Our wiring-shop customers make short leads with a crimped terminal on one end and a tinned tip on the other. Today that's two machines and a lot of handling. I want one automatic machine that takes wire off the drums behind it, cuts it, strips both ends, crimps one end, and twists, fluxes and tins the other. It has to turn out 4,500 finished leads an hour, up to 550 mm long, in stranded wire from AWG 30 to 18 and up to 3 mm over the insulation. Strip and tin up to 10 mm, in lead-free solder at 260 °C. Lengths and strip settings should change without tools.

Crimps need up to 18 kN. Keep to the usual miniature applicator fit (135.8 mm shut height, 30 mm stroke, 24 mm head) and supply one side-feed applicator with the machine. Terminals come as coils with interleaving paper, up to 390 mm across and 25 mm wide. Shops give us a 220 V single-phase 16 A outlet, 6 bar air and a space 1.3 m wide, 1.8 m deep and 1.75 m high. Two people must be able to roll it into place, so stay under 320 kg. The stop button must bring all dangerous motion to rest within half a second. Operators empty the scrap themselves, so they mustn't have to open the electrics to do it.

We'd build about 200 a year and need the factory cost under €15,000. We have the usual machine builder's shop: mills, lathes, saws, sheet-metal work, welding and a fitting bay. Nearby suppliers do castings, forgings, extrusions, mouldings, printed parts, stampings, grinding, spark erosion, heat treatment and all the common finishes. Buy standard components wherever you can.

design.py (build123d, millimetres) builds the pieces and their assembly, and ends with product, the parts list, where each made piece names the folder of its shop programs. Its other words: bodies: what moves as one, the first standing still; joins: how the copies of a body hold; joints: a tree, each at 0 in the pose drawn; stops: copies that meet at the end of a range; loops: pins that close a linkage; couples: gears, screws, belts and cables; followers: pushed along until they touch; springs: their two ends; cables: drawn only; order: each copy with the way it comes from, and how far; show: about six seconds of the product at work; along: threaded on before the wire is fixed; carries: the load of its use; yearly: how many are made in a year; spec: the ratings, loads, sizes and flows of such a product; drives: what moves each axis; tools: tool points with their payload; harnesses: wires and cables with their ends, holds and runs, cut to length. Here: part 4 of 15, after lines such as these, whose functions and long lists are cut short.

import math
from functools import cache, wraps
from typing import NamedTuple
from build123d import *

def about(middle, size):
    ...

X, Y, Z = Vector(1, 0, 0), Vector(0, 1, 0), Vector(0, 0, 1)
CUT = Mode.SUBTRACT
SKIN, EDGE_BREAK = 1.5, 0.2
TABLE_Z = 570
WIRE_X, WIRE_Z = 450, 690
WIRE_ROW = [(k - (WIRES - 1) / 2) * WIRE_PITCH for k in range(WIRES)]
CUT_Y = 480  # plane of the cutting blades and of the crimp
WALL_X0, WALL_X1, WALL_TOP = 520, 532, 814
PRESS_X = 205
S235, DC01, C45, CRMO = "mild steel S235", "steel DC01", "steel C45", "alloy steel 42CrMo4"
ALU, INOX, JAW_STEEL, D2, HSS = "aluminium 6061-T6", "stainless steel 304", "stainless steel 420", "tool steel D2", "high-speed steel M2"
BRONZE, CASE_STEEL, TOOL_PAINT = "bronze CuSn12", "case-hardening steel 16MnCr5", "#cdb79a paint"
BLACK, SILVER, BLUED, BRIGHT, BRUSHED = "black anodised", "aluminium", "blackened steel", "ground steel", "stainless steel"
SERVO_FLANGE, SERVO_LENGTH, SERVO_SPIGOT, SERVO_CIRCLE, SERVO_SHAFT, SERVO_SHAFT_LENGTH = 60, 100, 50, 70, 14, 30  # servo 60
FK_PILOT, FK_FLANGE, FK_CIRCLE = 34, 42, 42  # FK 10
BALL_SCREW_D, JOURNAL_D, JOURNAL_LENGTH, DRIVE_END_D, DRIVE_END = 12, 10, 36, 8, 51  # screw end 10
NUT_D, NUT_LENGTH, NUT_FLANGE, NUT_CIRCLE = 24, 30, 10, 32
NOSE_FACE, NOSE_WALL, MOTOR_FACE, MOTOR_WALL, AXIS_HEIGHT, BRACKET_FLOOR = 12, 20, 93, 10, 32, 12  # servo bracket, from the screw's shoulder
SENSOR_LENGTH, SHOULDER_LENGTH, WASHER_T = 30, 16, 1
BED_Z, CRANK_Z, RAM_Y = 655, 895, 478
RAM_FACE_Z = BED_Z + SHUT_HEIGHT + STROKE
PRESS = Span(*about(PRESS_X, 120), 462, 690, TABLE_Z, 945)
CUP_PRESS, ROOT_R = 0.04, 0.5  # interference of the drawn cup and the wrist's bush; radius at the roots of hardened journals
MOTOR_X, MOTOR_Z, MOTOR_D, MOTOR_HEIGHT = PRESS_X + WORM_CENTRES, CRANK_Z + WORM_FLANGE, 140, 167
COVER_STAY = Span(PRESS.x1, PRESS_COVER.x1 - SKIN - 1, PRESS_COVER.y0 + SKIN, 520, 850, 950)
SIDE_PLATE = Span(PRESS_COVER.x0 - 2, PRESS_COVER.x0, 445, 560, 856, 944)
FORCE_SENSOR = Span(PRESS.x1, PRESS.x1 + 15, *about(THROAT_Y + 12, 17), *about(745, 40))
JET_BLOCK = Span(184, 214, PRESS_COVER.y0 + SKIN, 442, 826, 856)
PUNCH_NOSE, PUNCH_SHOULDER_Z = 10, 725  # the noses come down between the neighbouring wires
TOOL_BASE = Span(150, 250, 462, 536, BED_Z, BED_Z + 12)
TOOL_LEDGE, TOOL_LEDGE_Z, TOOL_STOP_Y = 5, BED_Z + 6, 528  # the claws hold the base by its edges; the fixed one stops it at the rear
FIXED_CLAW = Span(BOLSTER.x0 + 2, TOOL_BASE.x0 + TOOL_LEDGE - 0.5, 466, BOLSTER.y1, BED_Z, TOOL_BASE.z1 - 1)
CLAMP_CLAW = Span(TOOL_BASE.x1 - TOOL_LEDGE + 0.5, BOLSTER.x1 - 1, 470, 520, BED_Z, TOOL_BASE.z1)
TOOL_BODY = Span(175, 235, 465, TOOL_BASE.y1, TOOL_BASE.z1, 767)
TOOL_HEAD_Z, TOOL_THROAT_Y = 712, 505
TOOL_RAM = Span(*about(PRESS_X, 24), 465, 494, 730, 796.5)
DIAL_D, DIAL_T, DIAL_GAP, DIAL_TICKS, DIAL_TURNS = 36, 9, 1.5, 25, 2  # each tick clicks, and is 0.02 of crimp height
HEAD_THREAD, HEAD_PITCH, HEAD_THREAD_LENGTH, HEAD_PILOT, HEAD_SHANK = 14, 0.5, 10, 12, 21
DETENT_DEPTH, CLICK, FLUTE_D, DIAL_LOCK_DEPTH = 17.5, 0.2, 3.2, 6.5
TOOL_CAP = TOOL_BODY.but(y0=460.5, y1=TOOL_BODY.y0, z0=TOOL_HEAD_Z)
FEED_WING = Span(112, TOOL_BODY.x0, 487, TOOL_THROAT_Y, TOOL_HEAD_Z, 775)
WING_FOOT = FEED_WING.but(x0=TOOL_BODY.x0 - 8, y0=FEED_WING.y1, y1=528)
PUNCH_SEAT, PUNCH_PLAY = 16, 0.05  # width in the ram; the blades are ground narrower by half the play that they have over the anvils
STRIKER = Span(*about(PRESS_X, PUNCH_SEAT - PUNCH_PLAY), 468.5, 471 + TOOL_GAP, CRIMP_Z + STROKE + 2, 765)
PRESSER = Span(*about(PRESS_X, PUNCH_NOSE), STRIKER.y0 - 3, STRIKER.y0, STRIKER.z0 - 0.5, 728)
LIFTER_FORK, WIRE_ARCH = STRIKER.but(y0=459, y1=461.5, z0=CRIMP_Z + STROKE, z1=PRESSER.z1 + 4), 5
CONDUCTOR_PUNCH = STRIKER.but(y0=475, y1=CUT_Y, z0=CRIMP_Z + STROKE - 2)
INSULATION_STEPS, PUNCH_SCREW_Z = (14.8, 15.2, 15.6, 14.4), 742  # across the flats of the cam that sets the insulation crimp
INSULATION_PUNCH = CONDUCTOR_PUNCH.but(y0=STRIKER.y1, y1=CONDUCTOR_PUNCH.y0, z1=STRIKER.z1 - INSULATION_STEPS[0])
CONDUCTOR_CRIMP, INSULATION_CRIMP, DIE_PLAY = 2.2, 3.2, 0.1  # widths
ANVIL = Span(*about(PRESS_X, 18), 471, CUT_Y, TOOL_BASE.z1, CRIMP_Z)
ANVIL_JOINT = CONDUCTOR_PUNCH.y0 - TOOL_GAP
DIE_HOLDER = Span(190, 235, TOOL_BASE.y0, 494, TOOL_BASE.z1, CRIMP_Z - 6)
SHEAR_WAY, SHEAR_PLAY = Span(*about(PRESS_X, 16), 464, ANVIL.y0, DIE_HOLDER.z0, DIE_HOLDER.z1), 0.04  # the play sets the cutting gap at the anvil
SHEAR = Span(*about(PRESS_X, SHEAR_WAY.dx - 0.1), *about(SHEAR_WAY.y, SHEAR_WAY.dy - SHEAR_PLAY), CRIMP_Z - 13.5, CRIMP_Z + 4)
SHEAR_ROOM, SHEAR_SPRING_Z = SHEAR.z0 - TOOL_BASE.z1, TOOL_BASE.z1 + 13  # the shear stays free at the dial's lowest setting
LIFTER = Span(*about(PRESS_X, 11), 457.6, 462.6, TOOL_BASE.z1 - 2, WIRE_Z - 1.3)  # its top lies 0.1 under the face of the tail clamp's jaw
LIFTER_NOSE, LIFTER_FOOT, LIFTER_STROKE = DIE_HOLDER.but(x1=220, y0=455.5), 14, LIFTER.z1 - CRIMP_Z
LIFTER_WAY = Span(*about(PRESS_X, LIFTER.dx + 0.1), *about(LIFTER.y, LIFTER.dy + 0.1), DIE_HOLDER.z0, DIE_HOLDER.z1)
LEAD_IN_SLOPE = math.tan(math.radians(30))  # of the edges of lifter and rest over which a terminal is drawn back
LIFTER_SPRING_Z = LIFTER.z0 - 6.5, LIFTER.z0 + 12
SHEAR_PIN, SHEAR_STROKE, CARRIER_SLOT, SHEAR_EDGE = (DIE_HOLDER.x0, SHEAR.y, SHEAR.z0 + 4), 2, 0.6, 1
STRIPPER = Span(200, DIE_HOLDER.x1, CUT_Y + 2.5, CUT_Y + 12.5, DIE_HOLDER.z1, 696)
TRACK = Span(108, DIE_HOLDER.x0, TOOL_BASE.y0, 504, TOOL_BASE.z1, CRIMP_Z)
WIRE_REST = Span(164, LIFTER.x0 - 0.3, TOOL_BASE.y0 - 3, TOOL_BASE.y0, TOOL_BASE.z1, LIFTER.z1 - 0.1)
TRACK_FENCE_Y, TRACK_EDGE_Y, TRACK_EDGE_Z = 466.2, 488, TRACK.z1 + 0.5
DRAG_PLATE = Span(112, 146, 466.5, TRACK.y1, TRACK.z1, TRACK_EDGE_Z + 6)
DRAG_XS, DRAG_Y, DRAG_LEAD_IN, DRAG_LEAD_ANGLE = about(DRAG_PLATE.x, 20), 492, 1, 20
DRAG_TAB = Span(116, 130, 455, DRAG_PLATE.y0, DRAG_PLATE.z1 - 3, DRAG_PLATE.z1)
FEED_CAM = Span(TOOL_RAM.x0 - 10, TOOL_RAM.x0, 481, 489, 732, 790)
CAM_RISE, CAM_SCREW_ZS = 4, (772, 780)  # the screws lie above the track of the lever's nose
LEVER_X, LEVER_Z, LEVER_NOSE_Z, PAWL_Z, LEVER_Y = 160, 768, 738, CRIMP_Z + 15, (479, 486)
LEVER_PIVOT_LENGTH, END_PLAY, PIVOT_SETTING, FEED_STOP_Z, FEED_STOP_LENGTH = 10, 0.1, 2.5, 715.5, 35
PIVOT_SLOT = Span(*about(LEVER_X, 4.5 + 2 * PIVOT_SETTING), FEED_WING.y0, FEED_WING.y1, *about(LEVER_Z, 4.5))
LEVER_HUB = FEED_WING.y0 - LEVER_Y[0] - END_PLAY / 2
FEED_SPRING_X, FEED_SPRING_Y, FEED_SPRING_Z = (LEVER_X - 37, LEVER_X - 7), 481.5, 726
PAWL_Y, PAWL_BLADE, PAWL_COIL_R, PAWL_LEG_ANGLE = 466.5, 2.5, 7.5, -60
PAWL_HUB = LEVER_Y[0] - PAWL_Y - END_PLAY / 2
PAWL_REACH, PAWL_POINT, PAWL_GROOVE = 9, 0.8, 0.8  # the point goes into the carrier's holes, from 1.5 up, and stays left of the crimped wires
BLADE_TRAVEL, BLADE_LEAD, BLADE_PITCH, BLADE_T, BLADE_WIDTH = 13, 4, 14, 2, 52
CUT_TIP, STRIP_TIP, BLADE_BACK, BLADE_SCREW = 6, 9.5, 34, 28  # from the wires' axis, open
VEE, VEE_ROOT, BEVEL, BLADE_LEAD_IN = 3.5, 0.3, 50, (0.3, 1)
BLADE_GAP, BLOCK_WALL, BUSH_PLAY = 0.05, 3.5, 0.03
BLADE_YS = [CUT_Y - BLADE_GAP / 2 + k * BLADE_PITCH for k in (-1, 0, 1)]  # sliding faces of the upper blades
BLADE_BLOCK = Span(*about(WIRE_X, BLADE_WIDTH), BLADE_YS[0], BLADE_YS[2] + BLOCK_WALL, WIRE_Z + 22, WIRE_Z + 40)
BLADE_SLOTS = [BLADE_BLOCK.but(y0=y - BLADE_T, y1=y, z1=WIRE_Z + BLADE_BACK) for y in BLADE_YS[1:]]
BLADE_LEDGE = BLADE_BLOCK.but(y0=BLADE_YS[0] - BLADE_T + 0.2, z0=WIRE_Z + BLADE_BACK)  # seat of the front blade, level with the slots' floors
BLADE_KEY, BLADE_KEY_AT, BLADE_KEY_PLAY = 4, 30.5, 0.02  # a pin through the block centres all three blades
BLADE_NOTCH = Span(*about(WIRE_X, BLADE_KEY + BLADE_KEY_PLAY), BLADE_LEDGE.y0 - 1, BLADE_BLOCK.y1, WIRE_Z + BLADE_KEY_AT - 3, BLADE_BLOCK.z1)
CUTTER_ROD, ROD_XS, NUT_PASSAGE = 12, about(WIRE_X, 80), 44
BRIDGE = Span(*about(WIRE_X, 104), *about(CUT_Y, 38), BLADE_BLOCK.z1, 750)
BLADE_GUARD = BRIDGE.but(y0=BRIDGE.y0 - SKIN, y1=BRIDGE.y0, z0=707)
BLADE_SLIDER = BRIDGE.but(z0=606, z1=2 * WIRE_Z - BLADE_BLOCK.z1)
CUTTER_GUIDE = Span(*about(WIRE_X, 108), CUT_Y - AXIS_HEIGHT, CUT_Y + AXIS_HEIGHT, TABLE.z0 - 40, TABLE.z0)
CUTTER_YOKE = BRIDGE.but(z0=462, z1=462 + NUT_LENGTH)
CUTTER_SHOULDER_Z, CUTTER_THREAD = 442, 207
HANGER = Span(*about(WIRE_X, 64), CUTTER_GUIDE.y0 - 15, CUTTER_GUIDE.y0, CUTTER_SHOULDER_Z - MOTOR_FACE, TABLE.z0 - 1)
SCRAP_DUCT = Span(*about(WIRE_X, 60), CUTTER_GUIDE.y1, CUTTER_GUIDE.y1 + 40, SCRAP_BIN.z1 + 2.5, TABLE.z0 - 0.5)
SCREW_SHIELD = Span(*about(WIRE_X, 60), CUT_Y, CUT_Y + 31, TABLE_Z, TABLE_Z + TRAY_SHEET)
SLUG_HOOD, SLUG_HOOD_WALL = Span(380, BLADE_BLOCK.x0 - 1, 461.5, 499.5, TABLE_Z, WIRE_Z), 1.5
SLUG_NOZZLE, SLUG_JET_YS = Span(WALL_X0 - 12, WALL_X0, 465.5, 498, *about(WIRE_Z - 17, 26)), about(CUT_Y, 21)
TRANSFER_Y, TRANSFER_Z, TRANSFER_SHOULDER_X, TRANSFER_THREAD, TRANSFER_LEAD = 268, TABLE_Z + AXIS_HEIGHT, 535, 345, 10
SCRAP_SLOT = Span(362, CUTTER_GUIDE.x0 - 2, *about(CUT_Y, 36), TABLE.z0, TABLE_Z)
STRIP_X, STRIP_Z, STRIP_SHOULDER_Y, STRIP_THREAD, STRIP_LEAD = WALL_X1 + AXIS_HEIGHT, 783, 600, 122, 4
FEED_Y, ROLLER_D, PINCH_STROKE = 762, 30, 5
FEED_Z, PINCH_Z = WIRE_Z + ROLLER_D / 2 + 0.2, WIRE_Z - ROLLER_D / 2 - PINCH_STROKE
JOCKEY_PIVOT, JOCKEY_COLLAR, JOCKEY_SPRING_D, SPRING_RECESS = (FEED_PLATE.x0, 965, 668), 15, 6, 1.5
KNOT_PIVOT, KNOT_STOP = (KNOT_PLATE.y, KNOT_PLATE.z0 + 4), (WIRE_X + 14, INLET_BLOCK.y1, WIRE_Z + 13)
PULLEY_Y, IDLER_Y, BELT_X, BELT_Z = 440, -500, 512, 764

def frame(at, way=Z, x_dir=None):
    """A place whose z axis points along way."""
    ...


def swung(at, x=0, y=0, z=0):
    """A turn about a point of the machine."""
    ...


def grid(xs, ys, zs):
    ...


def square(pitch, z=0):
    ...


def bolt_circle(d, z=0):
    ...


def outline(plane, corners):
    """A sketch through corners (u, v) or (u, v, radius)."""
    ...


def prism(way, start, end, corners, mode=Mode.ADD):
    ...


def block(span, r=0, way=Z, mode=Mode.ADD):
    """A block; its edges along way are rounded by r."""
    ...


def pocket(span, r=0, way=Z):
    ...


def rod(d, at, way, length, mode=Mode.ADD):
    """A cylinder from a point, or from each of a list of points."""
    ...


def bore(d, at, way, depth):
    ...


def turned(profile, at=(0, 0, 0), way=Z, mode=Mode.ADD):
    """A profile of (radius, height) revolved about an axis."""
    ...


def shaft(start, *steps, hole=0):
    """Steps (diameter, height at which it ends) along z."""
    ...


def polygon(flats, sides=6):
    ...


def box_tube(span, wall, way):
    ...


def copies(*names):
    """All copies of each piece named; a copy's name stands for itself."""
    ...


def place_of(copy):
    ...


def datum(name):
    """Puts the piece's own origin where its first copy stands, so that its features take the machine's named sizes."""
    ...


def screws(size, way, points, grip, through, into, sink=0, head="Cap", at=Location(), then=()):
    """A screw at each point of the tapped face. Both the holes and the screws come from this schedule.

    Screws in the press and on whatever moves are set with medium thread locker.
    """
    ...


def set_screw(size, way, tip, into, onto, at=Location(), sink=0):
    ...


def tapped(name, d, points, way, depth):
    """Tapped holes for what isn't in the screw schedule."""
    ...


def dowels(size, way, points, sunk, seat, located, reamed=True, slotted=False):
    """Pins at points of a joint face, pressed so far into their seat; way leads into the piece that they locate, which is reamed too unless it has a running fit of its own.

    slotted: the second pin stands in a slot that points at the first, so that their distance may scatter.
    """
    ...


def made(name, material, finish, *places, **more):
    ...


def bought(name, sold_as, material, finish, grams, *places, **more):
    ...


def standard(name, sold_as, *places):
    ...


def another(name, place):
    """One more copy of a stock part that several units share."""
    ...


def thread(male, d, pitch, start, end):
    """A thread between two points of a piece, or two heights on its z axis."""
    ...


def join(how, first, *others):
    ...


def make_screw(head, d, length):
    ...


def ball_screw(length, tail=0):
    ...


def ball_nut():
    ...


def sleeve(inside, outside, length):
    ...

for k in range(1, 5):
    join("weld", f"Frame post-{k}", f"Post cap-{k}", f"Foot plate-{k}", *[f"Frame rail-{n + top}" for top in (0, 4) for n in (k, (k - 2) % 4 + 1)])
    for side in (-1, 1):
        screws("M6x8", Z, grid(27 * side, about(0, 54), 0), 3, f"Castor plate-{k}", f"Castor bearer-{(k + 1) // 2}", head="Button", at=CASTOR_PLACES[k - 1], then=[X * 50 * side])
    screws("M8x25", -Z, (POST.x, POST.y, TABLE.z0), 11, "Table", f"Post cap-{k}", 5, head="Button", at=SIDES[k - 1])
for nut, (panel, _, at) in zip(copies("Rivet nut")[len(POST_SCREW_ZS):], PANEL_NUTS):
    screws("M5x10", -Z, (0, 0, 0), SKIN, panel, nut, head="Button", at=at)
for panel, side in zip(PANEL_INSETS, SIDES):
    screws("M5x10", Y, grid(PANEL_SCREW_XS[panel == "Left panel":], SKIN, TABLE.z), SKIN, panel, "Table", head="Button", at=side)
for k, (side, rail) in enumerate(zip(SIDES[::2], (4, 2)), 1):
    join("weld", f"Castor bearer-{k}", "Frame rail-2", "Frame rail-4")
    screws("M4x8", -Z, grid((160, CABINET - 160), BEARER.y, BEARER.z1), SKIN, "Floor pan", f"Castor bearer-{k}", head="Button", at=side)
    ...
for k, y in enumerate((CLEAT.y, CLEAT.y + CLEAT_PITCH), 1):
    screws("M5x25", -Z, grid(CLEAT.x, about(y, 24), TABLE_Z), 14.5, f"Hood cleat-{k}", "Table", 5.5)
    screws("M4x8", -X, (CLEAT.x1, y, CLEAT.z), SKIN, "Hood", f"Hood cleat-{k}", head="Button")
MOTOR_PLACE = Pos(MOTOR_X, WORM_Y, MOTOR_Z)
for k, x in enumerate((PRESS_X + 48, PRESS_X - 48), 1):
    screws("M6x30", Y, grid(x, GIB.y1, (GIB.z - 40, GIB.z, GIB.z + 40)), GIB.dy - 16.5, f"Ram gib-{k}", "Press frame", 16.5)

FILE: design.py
screws("M6x20", -Z, (0, 0, MOTOR_HEIGHT + 24), 4.5, "Hand wheel", "Press rotor", 6.5, at=MOTOR_PLACE)

screws("M5x10", -X, grid(PRESS.x1, 508, (885, 930)), 3, "Cover stay", "Press frame", head="Button")
screws("M6x30", -X, (PRESS.x1, FORCE_SENSOR.y, FORCE_SENSOR.z), FORCE_SENSOR.dx, "Force sensor", "Press frame")
screws("M4x10", Y, grid(305, COVER_STAY.y0, (859, 901, 943)), SKIN, "Press cover", "Cover stay")
screws("M4x8", X, grid(PRESS.x0, (482, 548), about(SIDE_PLATE.z, 68)), SKIN + SIDE_PLATE.dx, ["Press side plate", "Press cover"], "Press frame", head="Button")
screws("M3x6", Y, grid(about(JET_BLOCK.x, 18), JET_BLOCK.y0, 848), SKIN, "Press cover", "Jet block", head="Button")


# ======================================================================== Side-feed applicator
HEAD_PLACE = Pos(PRESS_X, RAM_Y, TOOL_RAM.z1)
DETENT_PLACE = HEAD_PLACE * frame((0, HEAD_PILOT / 2 + 0.3, -DETENT_DEPTH), -Y)
PAWL_PLACE = Pos(LEVER_X, PAWL_Y, PAWL_Z)
DIAL_LOCK = HEAD_PLACE * frame((0, -HEAD_THREAD / 2, -DIAL_LOCK_DEPTH), -Y)
FEED_STOP = frame((LEVER_X - 7, sum(LEVER_Y) / 2, FEED_STOP_Z), -X)
PIVOT_WASHER = frame((LEVER_X, FEED_WING.y1, LEVER_Z), Y)
PAWL_LEG = (PAWL_COIL_R * math.cos(math.radians(PAWL_LEG_ANGLE)), 0, PAWL_COIL_R * math.sin(math.radians(PAWL_LEG_ANGLE)))
DRAG_SEATS = grid(DRAG_XS, DRAG_Y, TRACK_EDGE_Z)
PLUNGER, PLUNGER_BALL = "sprung ball detent M4 x 9, slotted, steel, 4 to 9 N", 2.5


@made("Applicator base", C45, BLUED, TOOL_BASE.corner)
def make_applicator_base():
    with BuildPart() as base, datum("Applicator base"):
        b = TOOL_BASE
        block(b.but(y1=TOOL_STOP_Y), 3)
        block(b.but(x0=TOOL_BODY.x0, x1=TOOL_BODY.x1))
        block(LIFTER_NOSE.but(y1=b.y, z0=b.z0, z1=b.z1), 2)
        for x in (b.x0, b.x1):
            pocket((*about(x, 2 * TOOL_LEDGE), b.y0, b.y1, TOOL_LEDGE_Z, b.z1))
        pocket((*about(PRESS_X, LIFTER_FOOT + 6), *about(LIFTER.y, LIFTER.dy + 1), LIFTER_SPRING_Z[0], b.z1), 2.5)
    return base.part


@made("Applicator body", C45, TOOL_PAINT, TOOL_BODY.corner)
def make_applicator_body():
    b = TOOL_BODY
    with BuildPart() as body, datum("Applicator body"):
        prism(X, b.x0, b.x1, [(TOOL_THROAT_Y, b.z0), (b.y1, b.z0), (b.y1, b.z1, 8), (b.y0, b.z1), (b.y0, TOOL_HEAD_Z), (TOOL_THROAT_Y, TOOL_HEAD_Z, 8.5)])
        pocket((*about(PRESS_X, TOOL_RAM.dx + 0.06), b.y0, TOOL_RAM.y1 + 0.03, TOOL_HEAD_Z, b.z1))
        pocket((FEED_CAM.x0 - 1, TOOL_RAM.x0, LEVER_Y[0] - 1, FEED_CAM.y1 + 1, TOOL_HEAD_Z, b.z1))
        pocket((b.x0, TOOL_RAM.x0, LEVER_Y[0] - 1, FEED_WING.y0, TOOL_HEAD_Z + 18, TOOL_HEAD_Z + 36), 3.5, X)  # the lever's nose reaches in
    return body.part


@made("Feed bracket", ALU, TOOL_PAINT, FEED_WING.corner)
def make_feed_bracket():
    with BuildPart() as bracket, datum("Feed bracket"):
        block(FEED_WING)
        block(WING_FOOT)
        block(FEED_WING.but(x1=FEED_SPRING_X[0] + 2, y0=TOOL_BODY.y0))  # abutment of the feed spring
        pocket(PIVOT_SLOT, 2.2, Y)  # the pivot is set here to the strip's pitch
    return bracket.part


@standard("Feed spring screw", "ISO4026 M10x10", frame((FEED_SPRING_X[0] - 10, FEED_SPRING_Y, FEED_SPRING_Z), -X))
def make_feed_spring_screw():
    return make_screw("Set", 10, 10)


@bought("Large washer", "large washer ISO 7093 M4", "steel", "zinc steel", 0.8, PIVOT_WASHER)
def make_large_washer():
    return sleeve(4.5, 12, WASHER_T)


STOP_NUT, PIVOT_NUT = (another("Nut M4", at) for at in (FEED_STOP, PIVOT_WASHER * Pos(0, 0, WASHER_T)))


@made("Applicator cap", C45, TOOL_PAINT, TOOL_CAP.corner)
def make_applicator_cap():
    with BuildPart() as cap, datum("Applicator cap"):
        block(TOOL_CAP, 2, Y)
        pocket((*about(PRESS_X, PUNCH_SEAT + 2), TOOL_CAP.y0, TOOL_CAP.y1, TOOL_CAP.z0 - 5, LIFTER_FORK.z1 + 4), 3.5, Y)  # the striker's fork passes
    return cap.part


@made("Applicator ram", CRMO, BRIGHT, HEAD_PLACE, threads=[thread(False, HEAD_THREAD, HEAD_PITCH, 0, -HEAD_THREAD_LENGTH - 4)])
def make_applicator_ram():
    with BuildPart() as ram:
        with datum("Applicator ram"):
            block(TOOL_RAM.but(y0=TOOL_RAM.y0 + 0.03))
            pocket((*about(PRESS_X, PUNCH_SEAT), TOOL_RAM.y0, CUT_Y, STRIKER.z0, STRIKER.z1), 3.5, Y)  # seat of the punches
            pocket((*about(PRESS_X, 1.2), TOOL_RAM.y0, TOOL_RAM.y0 + 0.3, TOOL_RAM.z1 - 3.5, TOOL_RAM.z1 + 2), 0.55, Y)  # the dial is read against this mark
        bore(HEAD_THREAD, (0, 0, 0), -Z, HEAD_THREAD_LENGTH + 4)
        bore(HEAD_PILOT + 0.2, (0, 0, 0), -Z, HEAD_SHANK + 2)
    return ram.part


@made("Crimp dial", C45, BLUED, HEAD_PLACE * Pos(0, 0, DIAL_GAP))
def make_crimp_dial():
    with BuildPart() as dial:
        shaft(0, (DIAL_D, DIAL_T), hole=HEAD_THREAD + 0.05)
        with PolarLocations(DIAL_D / 2 + 1.5, DIAL_TICKS):
            bore(3.5, (0, 0, 0), Z, DIAL_T)
    return dial.part


@made("Ram head", CRMO, BRIGHT, HEAD_PLACE, threads=[thread(True, HEAD_THREAD, HEAD_PITCH, DIAL_GAP, -HEAD_THREAD_LENGTH)])
def make_ram_head():
    top = RAM_FACE_Z - TOOL_RAM.z1
    with BuildPart() as head:
        shaft(-HEAD_SHANK, (HEAD_PILOT, -HEAD_THREAD_LENGTH), (HEAD_THREAD, top - 6), (24, top))
        fillet([shoulder.sort_by(SortBy.RADIUS)[0] for shoulder in head.edges().filter_by(GeomType.CIRCLE).group_by(Axis.Z)[1:3]], ROOT_R)
        with PolarLocations((HEAD_PILOT + FLUTE_D) / 2 - CLICK, DIAL_TICKS, 90):  # flutes for the detent
            bore(FLUTE_D, (0, 0, -HEAD_SHANK), Z, 7)
    return head.part


@bought("Detent body", PLUNGER, "mild steel", BLUED, 0.67, DETENT_PLACE, threads=[thread(True, 4, 0.7, -9, 0)])
def make_detent_body():
    with BuildPart() as body:
        shaft(-9, (4, 0))
        bore(PLUNGER_BALL + 0.1, (0, 0, 0), -Z, 3)
        pocket((-2, 2, -0.3, 0.3, -9, -8.3))
    return body.part


@bought("Detent ball", PLUNGER, "hardened steel", BRIGHT, 0.064, HEAD_PLACE * Pos(0, (HEAD_PILOT + PLUNGER_BALL) / 2 - CLICK, -DETENT_DEPTH))
def make_detent_ball():
    with BuildPart() as ball:
        Sphere(PLUNGER_BALL / 2)
    return ball.part


@bought("Dial lock", "set screw M4 x 5 with a brass tip", "alloy steel", BLUED, 0.4, DIAL_LOCK, threads=[thread(True, 4, 0.7, 1, 5)])
def make_dial_lock():
    with BuildPart() as lock:
        shaft(0, (2.5, 1), (4, 5))
        prism(Z, 3, 5, polygon(2), CUT)
    return lock.part


def punch_blank(span):
    shoulder = PUNCH_SHOULDER_Z - span.z0
    half = [(PUNCH_NOSE / 2, 0), (PUNCH_NOSE / 2, shoulder, 3), (span.dx / 2, shoulder + 3), (span.dx / 2, span.dz, 4)]
    prism(Y, 0, span.dy, half + [(-p[0], *p[1:]) for p in half[::-1]])


def punch(span, width, throat):
    """A blade whose flared throat ends in the two arches that roll the barrel's wings in."""
    with BuildPart() as part:
        punch_blank(span)
        prism(Y, 0, span.dy, [(-width, 0), (width, 0), (width / 2, 1.5), (width / 2, throat), (-width / 2, throat), (-width / 2, 1.5)], CUT)
        bore(0.55 * width, grid(about(0, 0.45 * width), 0, throat), Y, span.dy)
    return part.part


@made("Conductor punch", D2, BRIGHT, Pos(PRESS_X, CONDUCTOR_PUNCH.y0, CONDUCTOR_PUNCH.z0))
def make_conductor_punch():
    return punch(CONDUCTOR_PUNCH, CONDUCTOR_CRIMP, 3)


@made("Insulation punch", D2, BRIGHT, Pos(PRESS_X, INSULATION_PUNCH.y0, INSULATION_PUNCH.z0))
def make_insulation_punch():
    blade, screw = punch(INSULATION_PUNCH, INSULATION_CRIMP, 4.2), PUNCH_SCREW_Z - INSULATION_PUNCH.z0
    with BuildPart() as part:
        add(blade)
        pocket((*about(0, 6.6), 0, INSULATION_PUNCH.dy, *about(screw, 7.6)), 3.2, Y)  # it is set up and down on its screw
    return part.part


@made("Insulation cam", D2, BRIGHT, frame((PRESS_X, INSULATION_PUNCH.y0 + 0.05, STRIKER.z1 - INSULATION_STEPS[0] / 2), Y, Z))
def make_insulation_cam():
    """Lies between the insulation punch and its seat; each pair of its flats gives another height, 0.4 apart."""
    with BuildPart() as cam:
        with BuildSketch():
            Rectangle(20, 20)
            for k, flats in enumerate(INSULATION_STEPS):
                Rectangle(flats, 30, rotation=45 * k, mode=Mode.INTERSECT)
        extrude(amount=INSULATION_PUNCH.dy - 0.1)
    return cam.part


@made("Shear striker", D2, BRIGHT, Pos(PRESS_X, LIFTER_FORK.y0, LIFTER_FORK.z0))
def make_shear_striker():
    """Its blade strikes the shear, and its fork pushes the wire lifter down ahead of the presser; both straddle the wire."""
    f, s = LIFTER_FORK, STRIKER
    with BuildPart() as striker:
        punch_blank(s.but(y0=f.y0, z0=f.z0))
        with datum("Shear striker"):
            pocket((*about(PRESS_X, WIRE_ARCH), f.y0, s.y1, f.z0 - 5, s.z0 + 4.5), 2.4, Y)
            pocket(s.but(y0=f.y0, y1=s.y0, z0=f.z1))
            pocket(f.but(y0=f.y1, y1=s.y0, z1=PRESSER.z1))
            pocket(f.but(y0=f.y1, y1=s.y1, z1=s.z0))
        root = striker.edges().filter_by(Axis.X).sort_by_distance((0, s.y0 - f.y0, f.dz))[0]
        fillet(root, 1)
    return striker.part


@made("Wire presser", "rubber PU", "#c9a24a rubber", Pos(PRESS_X, PRESSER.y0, PRESSER.z0))
def make_wire_presser():
    """Its tongue lays the wire into the barrels before their wings close."""
    half = [(2, 0), (2, 6, 1), (PRESSER.dx / 2, 9), (PRESSER.dx / 2, PRESSER.dz)]
    with BuildPart() as presser:
        prism(Y, 0, PRESSER.dy, half + [(-p[0], *p[1:]) for p in half[::-1]])
    return presser.part


def anvil(crimp, thickness):
    nose = (crimp - DIE_PLAY) / 2
    half = [(ANVIL.dx / 2, 0), (ANVIL.dx / 2, ANVIL.dz - 8), (nose, ANVIL.dz - 5, 2), (nose, ANVIL.dz)]
    with BuildPart() as part:
        prism(Y, 0, thickness, half + [(-p[0], *p[1:]) for p in half[::-1]])
    return part.part


@made("Anvil", D2, BRIGHT, Pos(PRESS_X, ANVIL_JOINT, ANVIL.z0))
def make_anvil():
    return anvil(CONDUCTOR_CRIMP, ANVIL.y1 - ANVIL_JOINT)


@made("Insulation anvil", D2, BRIGHT, Pos(PRESS_X, ANVIL.y0, ANVIL.z0))
def make_insulation_anvil():
    """Its front edge is the one against which the terminal's tab is sheared."""
    return anvil(INSULATION_CRIMP, ANVIL_JOINT - ANVIL.y0)


@made("Die holder", C45, BLUED, DIE_HOLDER.corner)
def make_die_holder():
    with BuildPart() as holder, datum("Die holder"):
        block(DIE_HOLDER)
        block(LIFTER_NOSE)
        pocket(LIFTER_WAY)
        pocket(ANVIL)  # a set screw holds the anvil against the shoulders
        pocket(SHEAR_WAY)
    return holder.part


@made("Stripper", C45, BLUED, STRIPPER.corner)
def make_stripper():
    s, riser = STRIPPER, ANVIL.x1
    with BuildPart() as stripper, datum("Stripper"):  # its finger pulls the terminal out of the rising punches, level with the other wires
        prism(Y, s.y0, s.y1, [(s.x0, s.z1), (s.x0, s.z1 - 3), (riser, s.z1 - 3, 2.5), (riser, s.z0), (s.x1, s.z0), (s.x1, s.z0 + 4), (riser + 4, s.z0 + 4, 2.5), (riser + 4, s.z1, 3)])
    return stripper.part


@made("Carrier shear", D2, BRIGHT, SHEAR.corner)
def make_carrier_shear():
    seat = SHEAR_SPRING_Z - SHEAR.z0
    with BuildPart() as shear, datum("Carrier shear"):
        block(SHEAR)
        pocket(SHEAR.but(y0=SHEAR.y0 + 2, z0=ANVIL.z1, z1=ANVIL.z1 + CARRIER_SLOT))  # the carrier runs through; the roof's rear edge cuts the tab
        pocket((*about(PRESS_X, 5), SHEAR.y0, SHEAR.y1, ANVIL.z1 + CARRIER_SLOT + SHEAR_EDGE, SHEAR.z1 + 5), 2, Y)  # the wire lies here, over that edge
        turned([(0, 0), (2.25, 0), (2.25, seat - 0.15), (0, seat + 1.2)], (PRESS_X, SHEAR.y, SHEAR.z0), mode=CUT)  # the spring seats on the drill's point
        pocket((SHEAR.x0, SHEAR.x0 + 1.5, SHEAR.y0, SHEAR.y1, SHEAR_PIN[2] - 2, SHEAR_PIN[2] + 2 + SHEAR_ROOM))  # the pin stops it here
    return shear.part


@bought("Shear spring", "compression spring 0.5 x 4 x 17.5, 1.2 N/mm, fitted 13", "spring steel", "steel", 0.3, Pos(PRESS_X, SHEAR.y, TOOL_BASE.z1))
def make_shear_spring():
    return sleeve(3, 4, SHEAR_SPRING_Z - TOOL_BASE.z1)


@made("Wire lifter", CRMO, BRIGHT, LIFTER.corner)
def make_wire_lifter():
    """Raises the crimped lead off the anvil before the next terminal is fed; its foot stops under the die holder."""
    s, top = LIFTER, LIFTER.z1
    with BuildPart() as lifter, datum("Wire lifter"):
        prism(Y, s.y0, s.y1, [(s.x0, s.z0), (s.x1, s.z0), (s.x1, top - 1.5), (s.x1 - 1.5, top), (s.x0, top)])
        block((*about(s.x, LIFTER_FOOT), s.y0, s.y1, s.z0, DIE_HOLDER.z0))
        prism(X, s.x0, s.x1, [(s.y1, top), (s.y1 - 1.5, top), (s.y1, top - 1.5 * LEAD_IN_SLOPE)], CUT)  # the terminal is drawn back over this edge
        turned([(0, 0), (1.65, 0), (1.65, 11.9), (0, 12.9)], (s.x, s.y, s.z0), mode=CUT)  # the spring seats on the drill's point
    return lifter.part


@bought("Lifter spring", "compression spring 0.4 x 3 x 23, 0.6 N/mm, fitted 18.5", "spring steel", "steel", 0.2, Pos(PRESS_X, LIFTER.y, LIFTER_SPRING_Z[0]))
def make_lifter_spring():
    return sleeve(2.2, 3, LIFTER_SPRING_Z[1] - LIFTER_SPRING_Z[0])


@made("Strip track", CRMO, TOOL_PAINT, TRACK.corner)
def make_strip_track():
    with BuildPart() as track, datum("Strip track"):
        s = WIRE_REST  # takes the crimped leads from the lifter, and carries them level over the open barrels of the strip
        prism(X, s.x0, s.x1, [(s.y0, s.z0), (s.y1, s.z0), (s.y1, s.z1 - 2 * LEAD_IN_SLOPE), (s.y1 - 2, s.z1), (s.y0, s.z1)])
        pocket((TRACK.x1, s.x1 + 5, s.y0, s.y1, s.z0 - 5, DIE_HOLDER.z1 + 1))
        block(TRACK)
        prism(Z, TRACK.z0, TRACK.z1 + 2, [(s.x0, s.y0), (s.x0 + 3, s.y1 + 1), (s.x0 - 3, s.y1), (s.x0, s.y1, 2.6)])
        prism(Z, DIE_HOLDER.z1 + 1, TRACK.z1 + 2, [(s.x, s.y), (TRACK.x1 + 3, s.y1), (TRACK.x1, s.y1, 2.6), (TRACK.x1, s.y1 + 3)])
        block(TRACK.but(y0=TRACK_EDGE_Y, z1=TRACK_EDGE_Z))  # the terminals' noses run along this edge
        prism(Z, TRACK.z0, TRACK.z1 + 2, [(TRACK.x0, TRACK.y0), (TRACK.x1, TRACK.y0), (TRACK.x1, TRACK_FENCE_Y), (TRACK.x0 + 10, TRACK_FENCE_Y), (TRACK.x0, TRACK_FENCE_Y - 2)])
        pocket((LEVER_X - 5, LEVER_X + PAWL_REACH + 4, *about(PAWL_Y + PAWL_BLADE - PAWL_POINT / 2, 2.4), TRACK.z1 - PAWL_GROOVE, TRACK.z1), 1.1)
        bore(5, SHEAR_PIN, -X, 2.3)  # over the end of the shear's pin
    return track.part


@made("Drag plate", BRONZE, "bronze", DRAG_PLATE.corner)
def make_drag_plate():
    p = DRAG_PLATE
    with BuildPart() as plate, datum("Drag plate"):  # it stands on its heel, and its toe brakes the carrier
        block(p)
        pocket(p.but(y0=p.y0 + 4, z1=TRACK_EDGE_Z))
        pocket(p.but(y0=p.y0 + 4, y1=p.y1 - 3, z1=TRACK_EDGE_Z + 1))
        pocket(p.but(y0=p.y0 + 4, y1=TRACK_EDGE_Y - 1, z1=p.z1 - 2))  # the barrels pass under it
        prism(Y, p.y0, p.y0 + 4, [(p.x0, p.z0), (p.x0 + DRAG_LEAD_IN / math.tan(math.radians(DRAG_LEAD_ANGLE)), p.z0), (p.x0, p.z0 + DRAG_LEAD_IN)], CUT)
        block(DRAG_TAB)  # a finger lifts it here as a new strip is threaded
        bore(4.2, DRAG_SEATS, Z, p.dz)
    return plate.part


@bought("Shoulder screw", "shoulder screw 4 x 16, M3", "alloy steel", BLUED, 2.6, *[Pos(*at) for at in DRAG_SEATS], frame(KNOT_STOP, Y),
        threads=[thread(True, 3, 0.5, 0, -7)])
def make_shoulder_screw():
    with BuildPart() as screw:
        shaft(-7, (3, 0), (4, SHOULDER_LENGTH), (7, SHOULDER_LENGTH + 3))
        prism(Z, SHOULDER_LENGTH + 1, SHOULDER_LENGTH + 3, polygon(2), CUT)
    return screw.part


@bought("Drag spring", "compression spring 0.63 x 6 x 15, 2 N/mm, fitted 10", "spring steel", "steel", 0.3, *[Pos(x, DRAG_Y, DRAG_PLATE.z1) for x in DRAG_XS])
def make_drag_spring():
    return sleeve(4.7, 6, TRACK_EDGE_Z + SHOULDER_LENGTH - DRAG_PLATE.z1)


@made("Feed cam", D2, BRIGHT, FEED_CAM.corner)
def make_feed_cam():
    c = FEED_CAM
    with BuildPart() as cam, datum("Feed cam"):
        prism(Y, c.y0, c.y1, [(c.x1, c.z0), (c.x1, c.z1), (c.x0, c.z1), (c.x0, c.z0 + 28, 10), (c.x0 + CAM_RISE, c.z0 + 12, 10), (c.x0 + CAM_RISE, c.z0)])
    return cam.part


@made("Feed lever", C45, BLUED, Pos(LEVER_X, LEVER_Y[0], LEVER_Z))
def make_feed_lever():
    nose, low, thick = LEVER_NOSE_Z - LEVER_Z, PAWL_Z - LEVER_Z, LEVER_Y[1] - LEVER_Y[0]
    reach = FEED_CAM.x0 + CAM_RISE - LEVER_X - 3
    with BuildPart() as lever:
        prism(Y, 0, thick, [(-7, 7, 6), (-7, low - 6, 5), (7, low - 6, 5), (7, nose - 1, 3), (reach, nose - 1), (reach, nose + 5), (7, nose + 5, 3), (7, 7, 6)])
        rod(6, (reach, 0, nose + 2), Y, thick)
        rod(12, (0, 0, 0), Y, LEVER_HUB)  # fills the pivot's shoulder
        bore(8, (0, 0, 0), Y, LEVER_HUB)
        bore(1, (0, 0, low + PAWL_COIL_R), Y, 4)  # takes a leg of the pawl's spring
    return lever.part


@made("Lever pivot", BRONZE, "bronze", frame((LEVER_X, FEED_WING.y0, LEVER_Z), -Y), frame(JOCKEY_PIVOT, -X))
def make_lever_pivot():
    with BuildPart() as pivot:
        shaft(0, (7.95, LEVER_HUB + END_PLAY), (12, LEVER_PIVOT_LENGTH))
    return pivot.part


@bought("Feed spring", "compression spring 1 x 8 x 42, 2.2 N/mm, fitted 30", "spring steel", "steel", 1, frame((FEED_SPRING_X[0], FEED_SPRING_Y, FEED_SPRING_Z), X))
def make_feed_spring():
    return sleeve(6, 8, FEED_SPRING_X[1] - FEED_SPRING_X[0])


@made("Feed pawl", D2, BLUED, PAWL_PLACE)
def make_feed_pawl():
    tip, reach = TRACK.z1 - PAWL_GROOVE - PAWL_Z, PAWL_REACH
    with BuildPart() as pawl:
        rod(12, (0, 0, 0), Y, PAWL_HUB)
        rod(14, (0, 0, 0), Y, PAWL_BLADE)
        prism(Y, 0, PAWL_BLADE, [(4, 4), (reach + 0.5, tip + 5, 3), (reach, tip), (reach - PAWL_POINT, tip), (reach - 5, tip + 4), (-3, -5)])
        pocket((0, reach + 1, 0, PAWL_BLADE - PAWL_POINT, tip, tip + 2 * PAWL_GROOVE))
        face = pawl.faces().filter_by(Plane.XZ).filter_by_position(Axis.Y, PAWL_BLADE - 0.1, PAWL_BLADE + 0.1)[0]
        fillet(face.inner_wires()[0].edges(), ROOT_R)
        bore(6, (0, 0, 0), Y, PAWL_HUB)
        bore(1, PAWL_LEG, Y, PAWL_BLADE)
    return pawl.part


@bought("Pawl spring", "torsion spring 0.8 x 15.8, 8 turns, axial legs, fitted wound up 60 degrees", "spring steel", "steel", 1.5, PAWL_PLACE, flexible=True)
def make_pawl_spring():
    inner, outer = about(PAWL_COIL_R, 0.9)
    with BuildPart() as spring:
        turned([(inner, 4), (outer, 4), (outer, 11), (inner, 11)], way=Y)
        rod(0.8, [PAWL_LEG, (0, 10.5, PAWL_COIL_R)], Y, 4.5)
    return spring.part


@made("Pawl pivot", BRONZE, "bronze", frame((LEVER_X, LEVER_Y[0], PAWL_Z), -Y))
def make_pawl_pivot():
    with BuildPart() as pivot:
        shaft(0, (5.95, PAWL_HUB + END_PLAY), (9, 14))
    return pivot.part


dowels("4x10", Z, grid(FIXED_CLAW.x0 + 9, about(FIXED_CLAW.y, 48), BED_Z), 5, "Bolster", "Fixed claw", slotted=True)
screws("M5x16", -Z, grid(FIXED_CLAW.x0 + 9, about(FIXED_CLAW.y, 24), BED_Z), 5.5, "Fixed claw", "Bolster", 5.5)
screws("M6x20", -Z, grid(TOOL_BASE.x1 + 7, about(CLAMP_CLAW.y, 30), BED_Z), CLAMP_CLAW.dz, "Clamp claw", "Bolster", then=[X * 80])
set_screw("M4x6", -X, (TOOL_BASE.x1, CLAMP_CLAW.y, BED_Z + 3.8), "Clamp claw", "Applicator base", sink=8)  # pushes the base against the fixed claw
screws("M6x20", Z, grid(about(PRESS_X, 36), 520, TOOL_BASE.z1), 5.5, "Applicator base", "Applicator body", 6.5)
screws("M4x16", Z, grid(226, (468, 478), TOOL_BASE.z1), 7.5, "Applicator base", "Die holder", 4.5)
screws("M4x16", Z, grid((160, 180), 480, TOOL_BASE.z1), 7.5, "Applicator base", "Strip track", 4.5)  # the track is set along the wire within their clearance
dowels("4x10", Z, grid(PRESS_X, (512, 528), TOOL_BASE.z1), 5, "Applicator base", "Applicator body", slotted=True)
dowels("4x10", Z, grid(about(PRESS_X, 18), 488, TOOL_BASE.z1), 5, "Applicator base", "Die holder", slotted=True)
set_screw("M5x6", -Y, (PRESS_X, ANVIL.y1, DIE_HOLDER.z), "Die holder", "Anvil", sink=7)
set_screw("M4x6", -X, (ANVIL.x1, (ANVIL.y0 + ANVIL_JOINT) / 2, DIE_HOLDER.z), "Die holder", "Insulation anvil", sink=15)
set_screw("M4x6", -Y, (0, HEAD_THREAD / 2, DIAL_GAP + DIAL_T / 2), "Crimp dial", "Ram head", HEAD_PLACE * Rot(0, 0, 90 / DIAL_TICKS))
dowels("4x10", -X, [SHEAR_PIN], 8, "Die holder", "Carrier shear", reamed=False)  # the track's end shuts it in
join("glue", "Shear striker", "Wire presser")
screws("M3x12", -Z, grid((STRIPPER.x1 - 11, STRIPPER.x1 - 4), STRIPPER.y, STRIPPER.z0), 4, "Stripper", "Die holder")
screws("M5x16", X, grid(TOOL_BODY.x0, WING_FOOT.y + 1, (724, 752)), WING_FOOT.dx, "Feed bracket", "Applicator body")
tapped("Feed bracket", 10, [(FEED_WING.x0, FEED_SPRING_Y, FEED_SPRING_Z)], X, FEED_SPRING_X[0] + 2 - FEED_WING.x0)
tapped("Feed lever", 4, [FEED_STOP.position], X, 14)
tapped("Applicator ram", 4, [(PRESS_X, TOOL_RAM.y1, TOOL_RAM.z1 - DETENT_DEPTH)], -Y, TOOL_RAM.y1 - RAM_Y)
tapped("Applicator ram", 4, [(PRESS_X, TOOL_RAM.y0, TOOL_RAM.z1 - DIAL_LOCK_DEPTH)], Y, RAM_Y - TOOL_RAM.y0)
screws("M4x8", Y, grid(about(PRESS_X, 46), TOOL_BODY.y0, (720, 758)), 2.2, "Applicator cap", "Applicator body", 2.3, head="Button")
screws("M5x20", Y, (PRESS_X, CUT_Y, PUNCH_SCREW_Z), CUT_Y - STRIKER.y0, ["Shear striker", "Insulation punch", "Conductor punch"], "Applicator ram", head="Button")
screws("M3x12", X, grid(TOOL_RAM.x0, FEED_CAM.y, CAM_SCREW_ZS), 6.5, "Feed cam", "Applicator ram", 3.5)
screws("M4x35", Z, (0, 0, WASHER_T), LEVER_PIVOT_LENGTH + FEED_WING.dy + WASHER_T, ["Lever pivot", "Feed bracket"], PIVOT_NUT, head="Button", at=PIVOT_WASHER)
# The stop screw ends the lever's forward stroke on the body, and so centres the terminal on the anvil.
STOP_SCREW = another(f"Button screw M4x{FEED_STOP_LENGTH}", frame((TOOL_BODY.x0 - FEED_STOP_LENGTH, sum(LEVER_Y) / 2, FEED_STOP_Z), -X))
screws("M3x6", X, (FEED_SPRING_X[1], FEED_SPRING_Y, FEED_SPRING_Z), 0, [], "Feed lever", head="Button")  # its head centres the spring
screws("M3x20", Y, (LEVER_X, LEVER_Y[0], PAWL_Z), 14, "Pawl pivot", "Feed lever")
tapped("Strip track", 3, DRAG_SEATS, -Z, 8.5)


# ======================================================================== Servo drive sets: transfer, cutter, head strip, feeder
TRANSFER_AXIS = frame((TRANSFER_SHOULDER_X, TRANSFER_Y, TRANSFER_Z), -X, -Y)
CUTTER_AXIS = frame((WIRE_X, CUT_Y, CUTTER_SHOULDER_Z))
STRIP_AXIS = frame((STRIP_X, STRIP_SHOULDER_Y, STRIP_Z), -Y, -Z)
FEED_AXIS = frame((WALL_X1 - NOSE_FACE, FEED_Y, FEED_Z), -X, -Y)
SERVO_AXES = [TRANSFER_AXIS, CUTTER_AXIS, STRIP_AXIS, FEED_AXIS]
SERVO_PLACES = [at * Pos(0, 0, -MOTOR_FACE) * Rot(0, 0, turn) for at, turn in zip(SERVO_AXES, (0, -90, 0, 180))] + [frame((WALL_X1, PULLEY_Y, BELT_Z), -X, -Z)]
SERVO, FK10 = "AC servo motor 60 flange, 400 W, 3000 rpm, 1.27 N m, plain shaft 14, absolute encoder", "fixed screw support FK10 with lock nut M10 x 1, pilot 34"


@made("Servo bracket", ALU, BLACK, *SERVO_AXES)
def make_servo_bracket():
    half = SERVO_FLANGE / 2
    with BuildPart() as bracket:
        block((-half, half, -AXIS_HEIGHT, half, -MOTOR_FACE, -NOSE_FACE))
        pocket((-half, half, BRACKET_FLOOR - AXIS_HEIGHT, 2 * half, MOTOR_WALL - MOTOR_FACE, -NOSE_FACE - NOSE_WALL))
        bore(FK_PILOT, (0, 0, 0), -Z, MOTOR_FACE)  # FK 10 mount
        bore(SERVO_SPIGOT, (0, 0, -MOTOR_FACE), Z, 3.5)  # servo 60 input
    return bracket.part


@bought("Servo case", SERVO, "aluminium and steel", "black paint", 1131, *SERVO_PLACES)
def make_servo_case():
    half = SERVO_FLANGE / 2
    with BuildPart() as case:
        block((-half, half, -half, half, -SERVO_LENGTH, 0), 4)
        for x, y, _ in square(SERVO_FLANGE - 11):  # room for the screws
            pocket((*about(x, 11), *about(y, 11), -SERVO_LENGTH, -7.5))
        rod(SERVO_SPIGOT, (0, 0, 0), Z, 3)
        for z in (-55, -75):  # power and encoder sockets
            block((-9, 9, half, half + 9, *about(z, 11)))
        bore(SERVO_SHAFT + 0.2, (0, 0, 3), -Z, 83)
    return case.part


@bought("Servo shaft", SERVO, C45, "steel", 169, *SERVO_PLACES)
def make_servo_shaft():
    with BuildPart() as part:
        shaft(-75, (SERVO_SHAFT, SERVO_SHAFT_LENGTH))
    return part.part


def coupling(d, length, first, second):
    """Two clamp hubs with a bellows between them."""
    with BuildPart() as part:
        shaft(0, (d, length / 3), (d - 5, 2 * length / 3), (d, length), hole=second)
        bore(first, (0, 0, 0), Z, length / 2)
    return part.part


@bought("Servo coupling", "bellows coupling 4.5 N m, 32 x 40, clamp hubs, bores 14 and 8", "aluminium", SILVER, 58, *[at * Pos(0, 0, -78) for at in SERVO_AXES])
def make_servo_coupling():
    return coupling(32, 40, SERVO_SHAFT, DRIVE_END_D)


@bought("Screw support", FK10, "steel", BLUED, 118, *SERVO_AXES[:3])
def make_screw_support():
    with BuildPart() as housing:
        block((*about(0, FK_FLANGE), *about(0, FK_FLANGE), -NOSE_FACE, -2), 6)
        rod(FK_PILOT, (0, 0, -NOSE_FACE), -Z, 17)
        bore(16.1, (0, 0, 0), -Z, JOURNAL_LENGTH)
    return housing.part


@bought("Support sleeve", FK10, "bearing steel", BRIGHT, 23, *SERVO_AXES[:3], threads=[thread(False, JOURNAL_D, 1, -35, -29)])
def make_support_sleeve():
    with BuildPart() as rings:  # spacer, inner rings and lock nut
        shaft(-35, (19, -29.05), (16, -1.95), (19, 0), hole=JOURNAL_D)
    return rings.part


LOCK_THREAD = [thread(True, JOURNAL_D, 1, -JOURNAL_LENGTH, -20)]
for k, (at, bed) in enumerate(zip(SERVO_AXES, ("Table", "Cutter hanger", "Wall")), 1):
    screws("M5x16", -Y, grid(about(0, 46), -AXIS_HEIGHT, (-43, -72)), BRACKET_FLOOR - 5, f"Servo bracket-{k}", bed, 5, at=at)
    screws("M4x16", -Z, bolt_circle(FK_CIRCLE, -NOSE_FACE), 6, f"Screw support-{k}", f"Servo bracket-{k}", 4, at=at)
for k, (at, bed) in enumerate(zip(SERVO_PLACES, copies("Servo bracket", "Beam")), 1):
    screws("M5x16", Z, bolt_circle(SERVO_CIRCLE), 7.5, f"Servo case-{k}", bed, at=at)
for k, driven in enumerate(("Transfer screw", "Cutter screw", "Strip screw", "Feed roller"), 1):
    join("clamp", f"Servo coupling-{k}", f"Servo shaft-{k}", driven)


# ======================================================================== Cutter
OPPOSED = [Location(), swung((WIRE_X, CUT_Y, WIRE_Z), x=180)]  # upper and lower blades are alike
BLOCK_SIDES = [Location(), Pos(0, BLADE_T + BLADE_GAP, 0) * swung((WIRE_X, CUT_Y, WIRE_Z), y=180)]  # so are their blocks, both with the blades' screws at the front
BLADE_SCREW_XS, SHIELD_SIDES = about(WIRE_X, 24), [swung((WIRE_X, CUT_Y, 0), z=turn) for turn in (0, 180)]
CUTTER_NUTS = [frame((WIRE_X, CUT_Y, CUTTER_YOKE.z1), -Z), frame((WIRE_X, CUT_Y, BLADE_SLIDER.z0))]
FINE_SCREW = "ball screw 12 x 4 and its nuts, ends machined to drawing"  # the cutter's has a right and a left hand, thread 207 long; the head's is 122 long

def comb_blade(tip):
    """A V for each wire, bevelled from the back to an edge on the sliding face, y = 0."""
    with BuildPart() as blade:
        block((*about(0, BLADE_WIDTH), -BLADE_T, 0, tip, BLADE_BACK))
        for x in WIRE_ROW:
            vee = outline(Plane.XZ, [(x - VEE, tip - 3), (x + VEE, tip - 3), (x + VEE, tip), (x, tip + VEE, VEE_ROOT), (x - VEE, tip)])
            extrude(vee, 2 * BLADE_T, dir=(-Y).rotate(Axis.X, -BEVEL), mode=CUT)
        prism(X, *about(0, BLADE_WIDTH), [(0, tip), (-BLADE_LEAD_IN[0], tip), (0, tip + BLADE_LEAD_IN[1])], CUT)  # the tips lead each other in
        with Locations((-WIRE_X, -CUT_Y, -WIRE_Z)):
            pocket(BLADE_NOTCH, 1.5, Y)  # straddles the block's pin
    return blade.part


@made("Cut blade", HSS, BRIGHT, *[side * Pos(WIRE_X, BLADE_YS[1], WIRE_Z) for side in OPPOSED])
def make_cut_blade():
    return comb_blade(CUT_TIP)


@made("Strip blade", HSS, BRIGHT, *[side * Pos(WIRE_X, y, WIRE_Z) for side in OPPOSED for y in BLADE_YS[::2]])
def make_strip_blade():
    return comb_blade(STRIP_TIP)


@made("Blade block", C45, BLUED, *[side * BLADE_BLOCK.corner for side in BLOCK_SIDES])
def make_blade_block():
    with BuildPart() as part, datum("Blade block"):
        block(BLADE_BLOCK)
        block(BLADE_LEDGE)
        for seat in BLADE_SLOTS:
            pocket(seat)
        bore(BLADE_KEY, (WIRE_X, BLADE_BLOCK.y0, WIRE_Z + BLADE_KEY_AT), Y, BLADE_BLOCK.dy)
    return part.part


BLADE_WASHERS = [another("Large washer", BLOCK_SIDES[1] * frame((x, BLADE_YS[0] - BLADE_T, WIRE_Z + BLADE_SCREW), -Y)) for x in BLADE_SCREW_XS]


@made("Cutter bridge", C45, BLUED, BRIDGE.corner)
def make_cutter_bridge():
    with BuildPart() as bridge, datum("Cutter bridge"):
        block(BRIDGE, 2)
        bore(CUTTER_ROD, grid(ROD_XS, CUT_Y, BRIDGE.z0), Z, 5)
    return bridge.part


@made("Blade guard", DC01, "#2b2c2d paint", BLADE_GUARD.corner)
def make_blade_guard():
    with BuildPart() as guard, datum("Blade guard"):
        block(BLADE_GUARD, 2, Y)
    return guard.part


@made("Cutter rod", "hardened shaft steel", BRIGHT, *[Pos(x, CUT_Y, CUTTER_YOKE.z1 - 5) for x in ROD_XS])
def make_cutter_rod():
    return sleeve(0, CUTTER_ROD, BRIDGE.z0 - CUTTER_YOKE.z1 + 10)


@made("Blade slider", ALU, BLACK, BLADE_SLIDER.corner)
def make_blade_slider():
    with BuildPart() as slider, datum("Blade slider"):
        block(BLADE_SLIDER, 2)
        bore(CUTTER_ROD + 4, grid(ROD_XS, CUT_Y, BLADE_SLIDER.z0), Z, BLADE_SLIDER.dz)
        bore(NUT_D, (WIRE_X, CUT_Y, BLADE_SLIDER.z0), Z, BLADE_SLIDER.dz)
    return slider.part


@made("Cutter guide", ALU, BLACK, CUTTER_GUIDE.corner)
def make_cutter_guide():
    with BuildPart() as guide, datum("Cutter guide"):
        block(CUTTER_GUIDE, 2)
        bore(CUTTER_ROD + 4, grid(ROD_XS, CUT_Y, CUTTER_GUIDE.z0), Z, CUTTER_GUIDE.dz)
        bore(NUT_PASSAGE, (WIRE_X, CUT_Y, CUTTER_GUIDE.z0), Z, CUTTER_GUIDE.dz)
    return guide.part


@bought("Cutter bush", "sintered bronze bush 12 x 16 x 20", "sintered bronze", "bronze", 12,
        *[Pos(x, CUT_Y, z) for s in (CUTTER_GUIDE, BLADE_SLIDER) for z in (s.z0, s.z1 - 20) for x in ROD_XS])
def make_cutter_bush():
    return sleeve(CUTTER_ROD + BUSH_PLAY, CUTTER_ROD + 4, 20)


@made("Cutter yoke", ALU, BLACK, CUTTER_YOKE.corner)
def make_cutter_yoke():
    with BuildPart() as yoke, datum("Cutter yoke"):
        block(CUTTER_YOKE, 2)
        bore(CUTTER_ROD, grid(ROD_XS, CUT_Y, CUTTER_YOKE.z1), -Z, 5)
        bore(NUT_D, (WIRE_X, CUT_Y, CUTTER_YOKE.z0), Z, CUTTER_YOKE.dz)
    return yoke.part


@made("Cutter hanger", ALU, BLACK, HANGER.corner)
def make_cutter_hanger():
    with BuildPart() as hanger, datum("Cutter hanger"):
        block(HANGER, 3, Y)
        bore(8, [place_of(stop).position for stop in CUTTER_STOPS], Y, HANGER.dy)
    return hanger.part


CUTTER_STOPS = [another("Dowel 8x40", frame((x, HANGER.y0, CUTTER_YOKE.z0 - BLADE_TRAVEL - 4), Y)) for x in about(WIRE_X, 46)]


@bought("Cutter screw", FINE_SCREW, "bearing steel", BRIGHT, 195, CUTTER_AXIS, threads=LOCK_THREAD)
def make_cutter_screw():
    return ball_screw(CUTTER_THREAD)


@bought("Cutter nut", FINE_SCREW, "bearing steel", "grey steel", 137, *CUTTER_NUTS)
def make_cutter_nut():
    return ball_nut()


DUCT_SIDES = [Location(), Pos((CUTTER_GUIDE.dy - CUTTER_GUIDE.dx) / 2, 0, 0) * swung((WIRE_X, CUT_Y, 0), z=90)]


@made("Scrap duct", "aluminium 6063-T6", SILVER, *[side * SCRAP_DUCT.corner for side in DUCT_SIDES])
def make_scrap_duct():
    """One under the twister, and one for the slugs and the chopped carrier; they lead past the electrics to the bin."""
    with BuildPart() as duct, datum("Scrap duct"):
        box_tube(SCRAP_DUCT, 2, Z)
    return duct.part


@made("Screw shield", INOX, BRUSHED, *[side * SCREW_SHIELD.corner for side in SHIELD_SIDES])
def make_screw_shield():
    with BuildPart() as shield, datum("Screw shield"):
        block(SCREW_SHIELD, 1)
        bore(BALL_SCREW_D + 1.5, (WIRE_X, CUT_Y, TABLE_Z), Z, SCREW_SHIELD.dz)
    return shield.part


@made("Slug hood", "PA12", "black plastic", SLUG_HOOD.corner)
def make_slug_hood():
    """Its mouth stands before both troughs between the lower blades, and leads what is blown out of them down through the table."""
    h, t, shaft_x, floor = SLUG_HOOD, SLUG_HOOD_WALL, SCRAP_SLOT.x1, BLADE_SLIDER.z1 + BLADE_TRAVEL + 1
    with BuildPart() as hood, datum("Slug hood"):
        prism(Y, h.y0, h.y1, [(h.x0, h.z0), (shaft_x + t, h.z0), (shaft_x + t, floor), (h.x1, floor), (h.x1, h.z1), (h.x0, h.z1, 14)])
        block((h.x0, shaft_x + t, h.y0 - 10, h.y1 + 10, h.z0, h.z0 + 4), 3)
        prism(Y, h.y0 + t, h.y1 - t, [(h.x0 + t, h.z0), (shaft_x, h.z0), (shaft_x, floor + t, 2), (h.x1, floor + 2 * t), (h.x1, h.z1 - t), (h.x0 + t, h.z1 - t, 14 - t)], CUT)
        bore(CUTTER_ROD + 1.5, (ROD_XS[0], CUT_Y, floor), Z, h.z1 - floor)
    return hood.part


@made("Slug nozzle", ALU, BLACK, SLUG_NOZZLE.corner)
def make_slug_nozzle():
    """A jet for the tails' trough and one for the heads', on either side of the rod. It is bedded on the beam in flange sealant."""
    n = SLUG_NOZZLE
    with BuildPart() as nozzle, datum("Slug nozzle"):
        block(n)
        bore(3, (n.x, n.y1, n.z), -Y, n.y1 - SLUG_JET_YS[0] + 1)
        bore(1.5, grid(n.x0, SLUG_JET_YS, n.z), X, n.dx / 2)
        bore(2.5, (n.x1, SLUG_JET_YS[0], n.z), -X, n.dx / 2)
    return nozzle.part


NOZZLE_PLUG = another("Set screw M5x6", frame((SLUG_NOZZLE.x, SLUG_NOZZLE.y1, SLUG_NOZZLE.z), Y))


join("press", "Cutter hanger", *CUTTER_STOPS)  # m6 in H7, a transition fit that the set screws secure
join("press", "Cutter guide", *copies("Cutter bush")[:4])  # the bushes are sold 0.03 over size, and drawn at their nominal one
join("press", "Blade slider", *copies("Cutter bush")[4:])
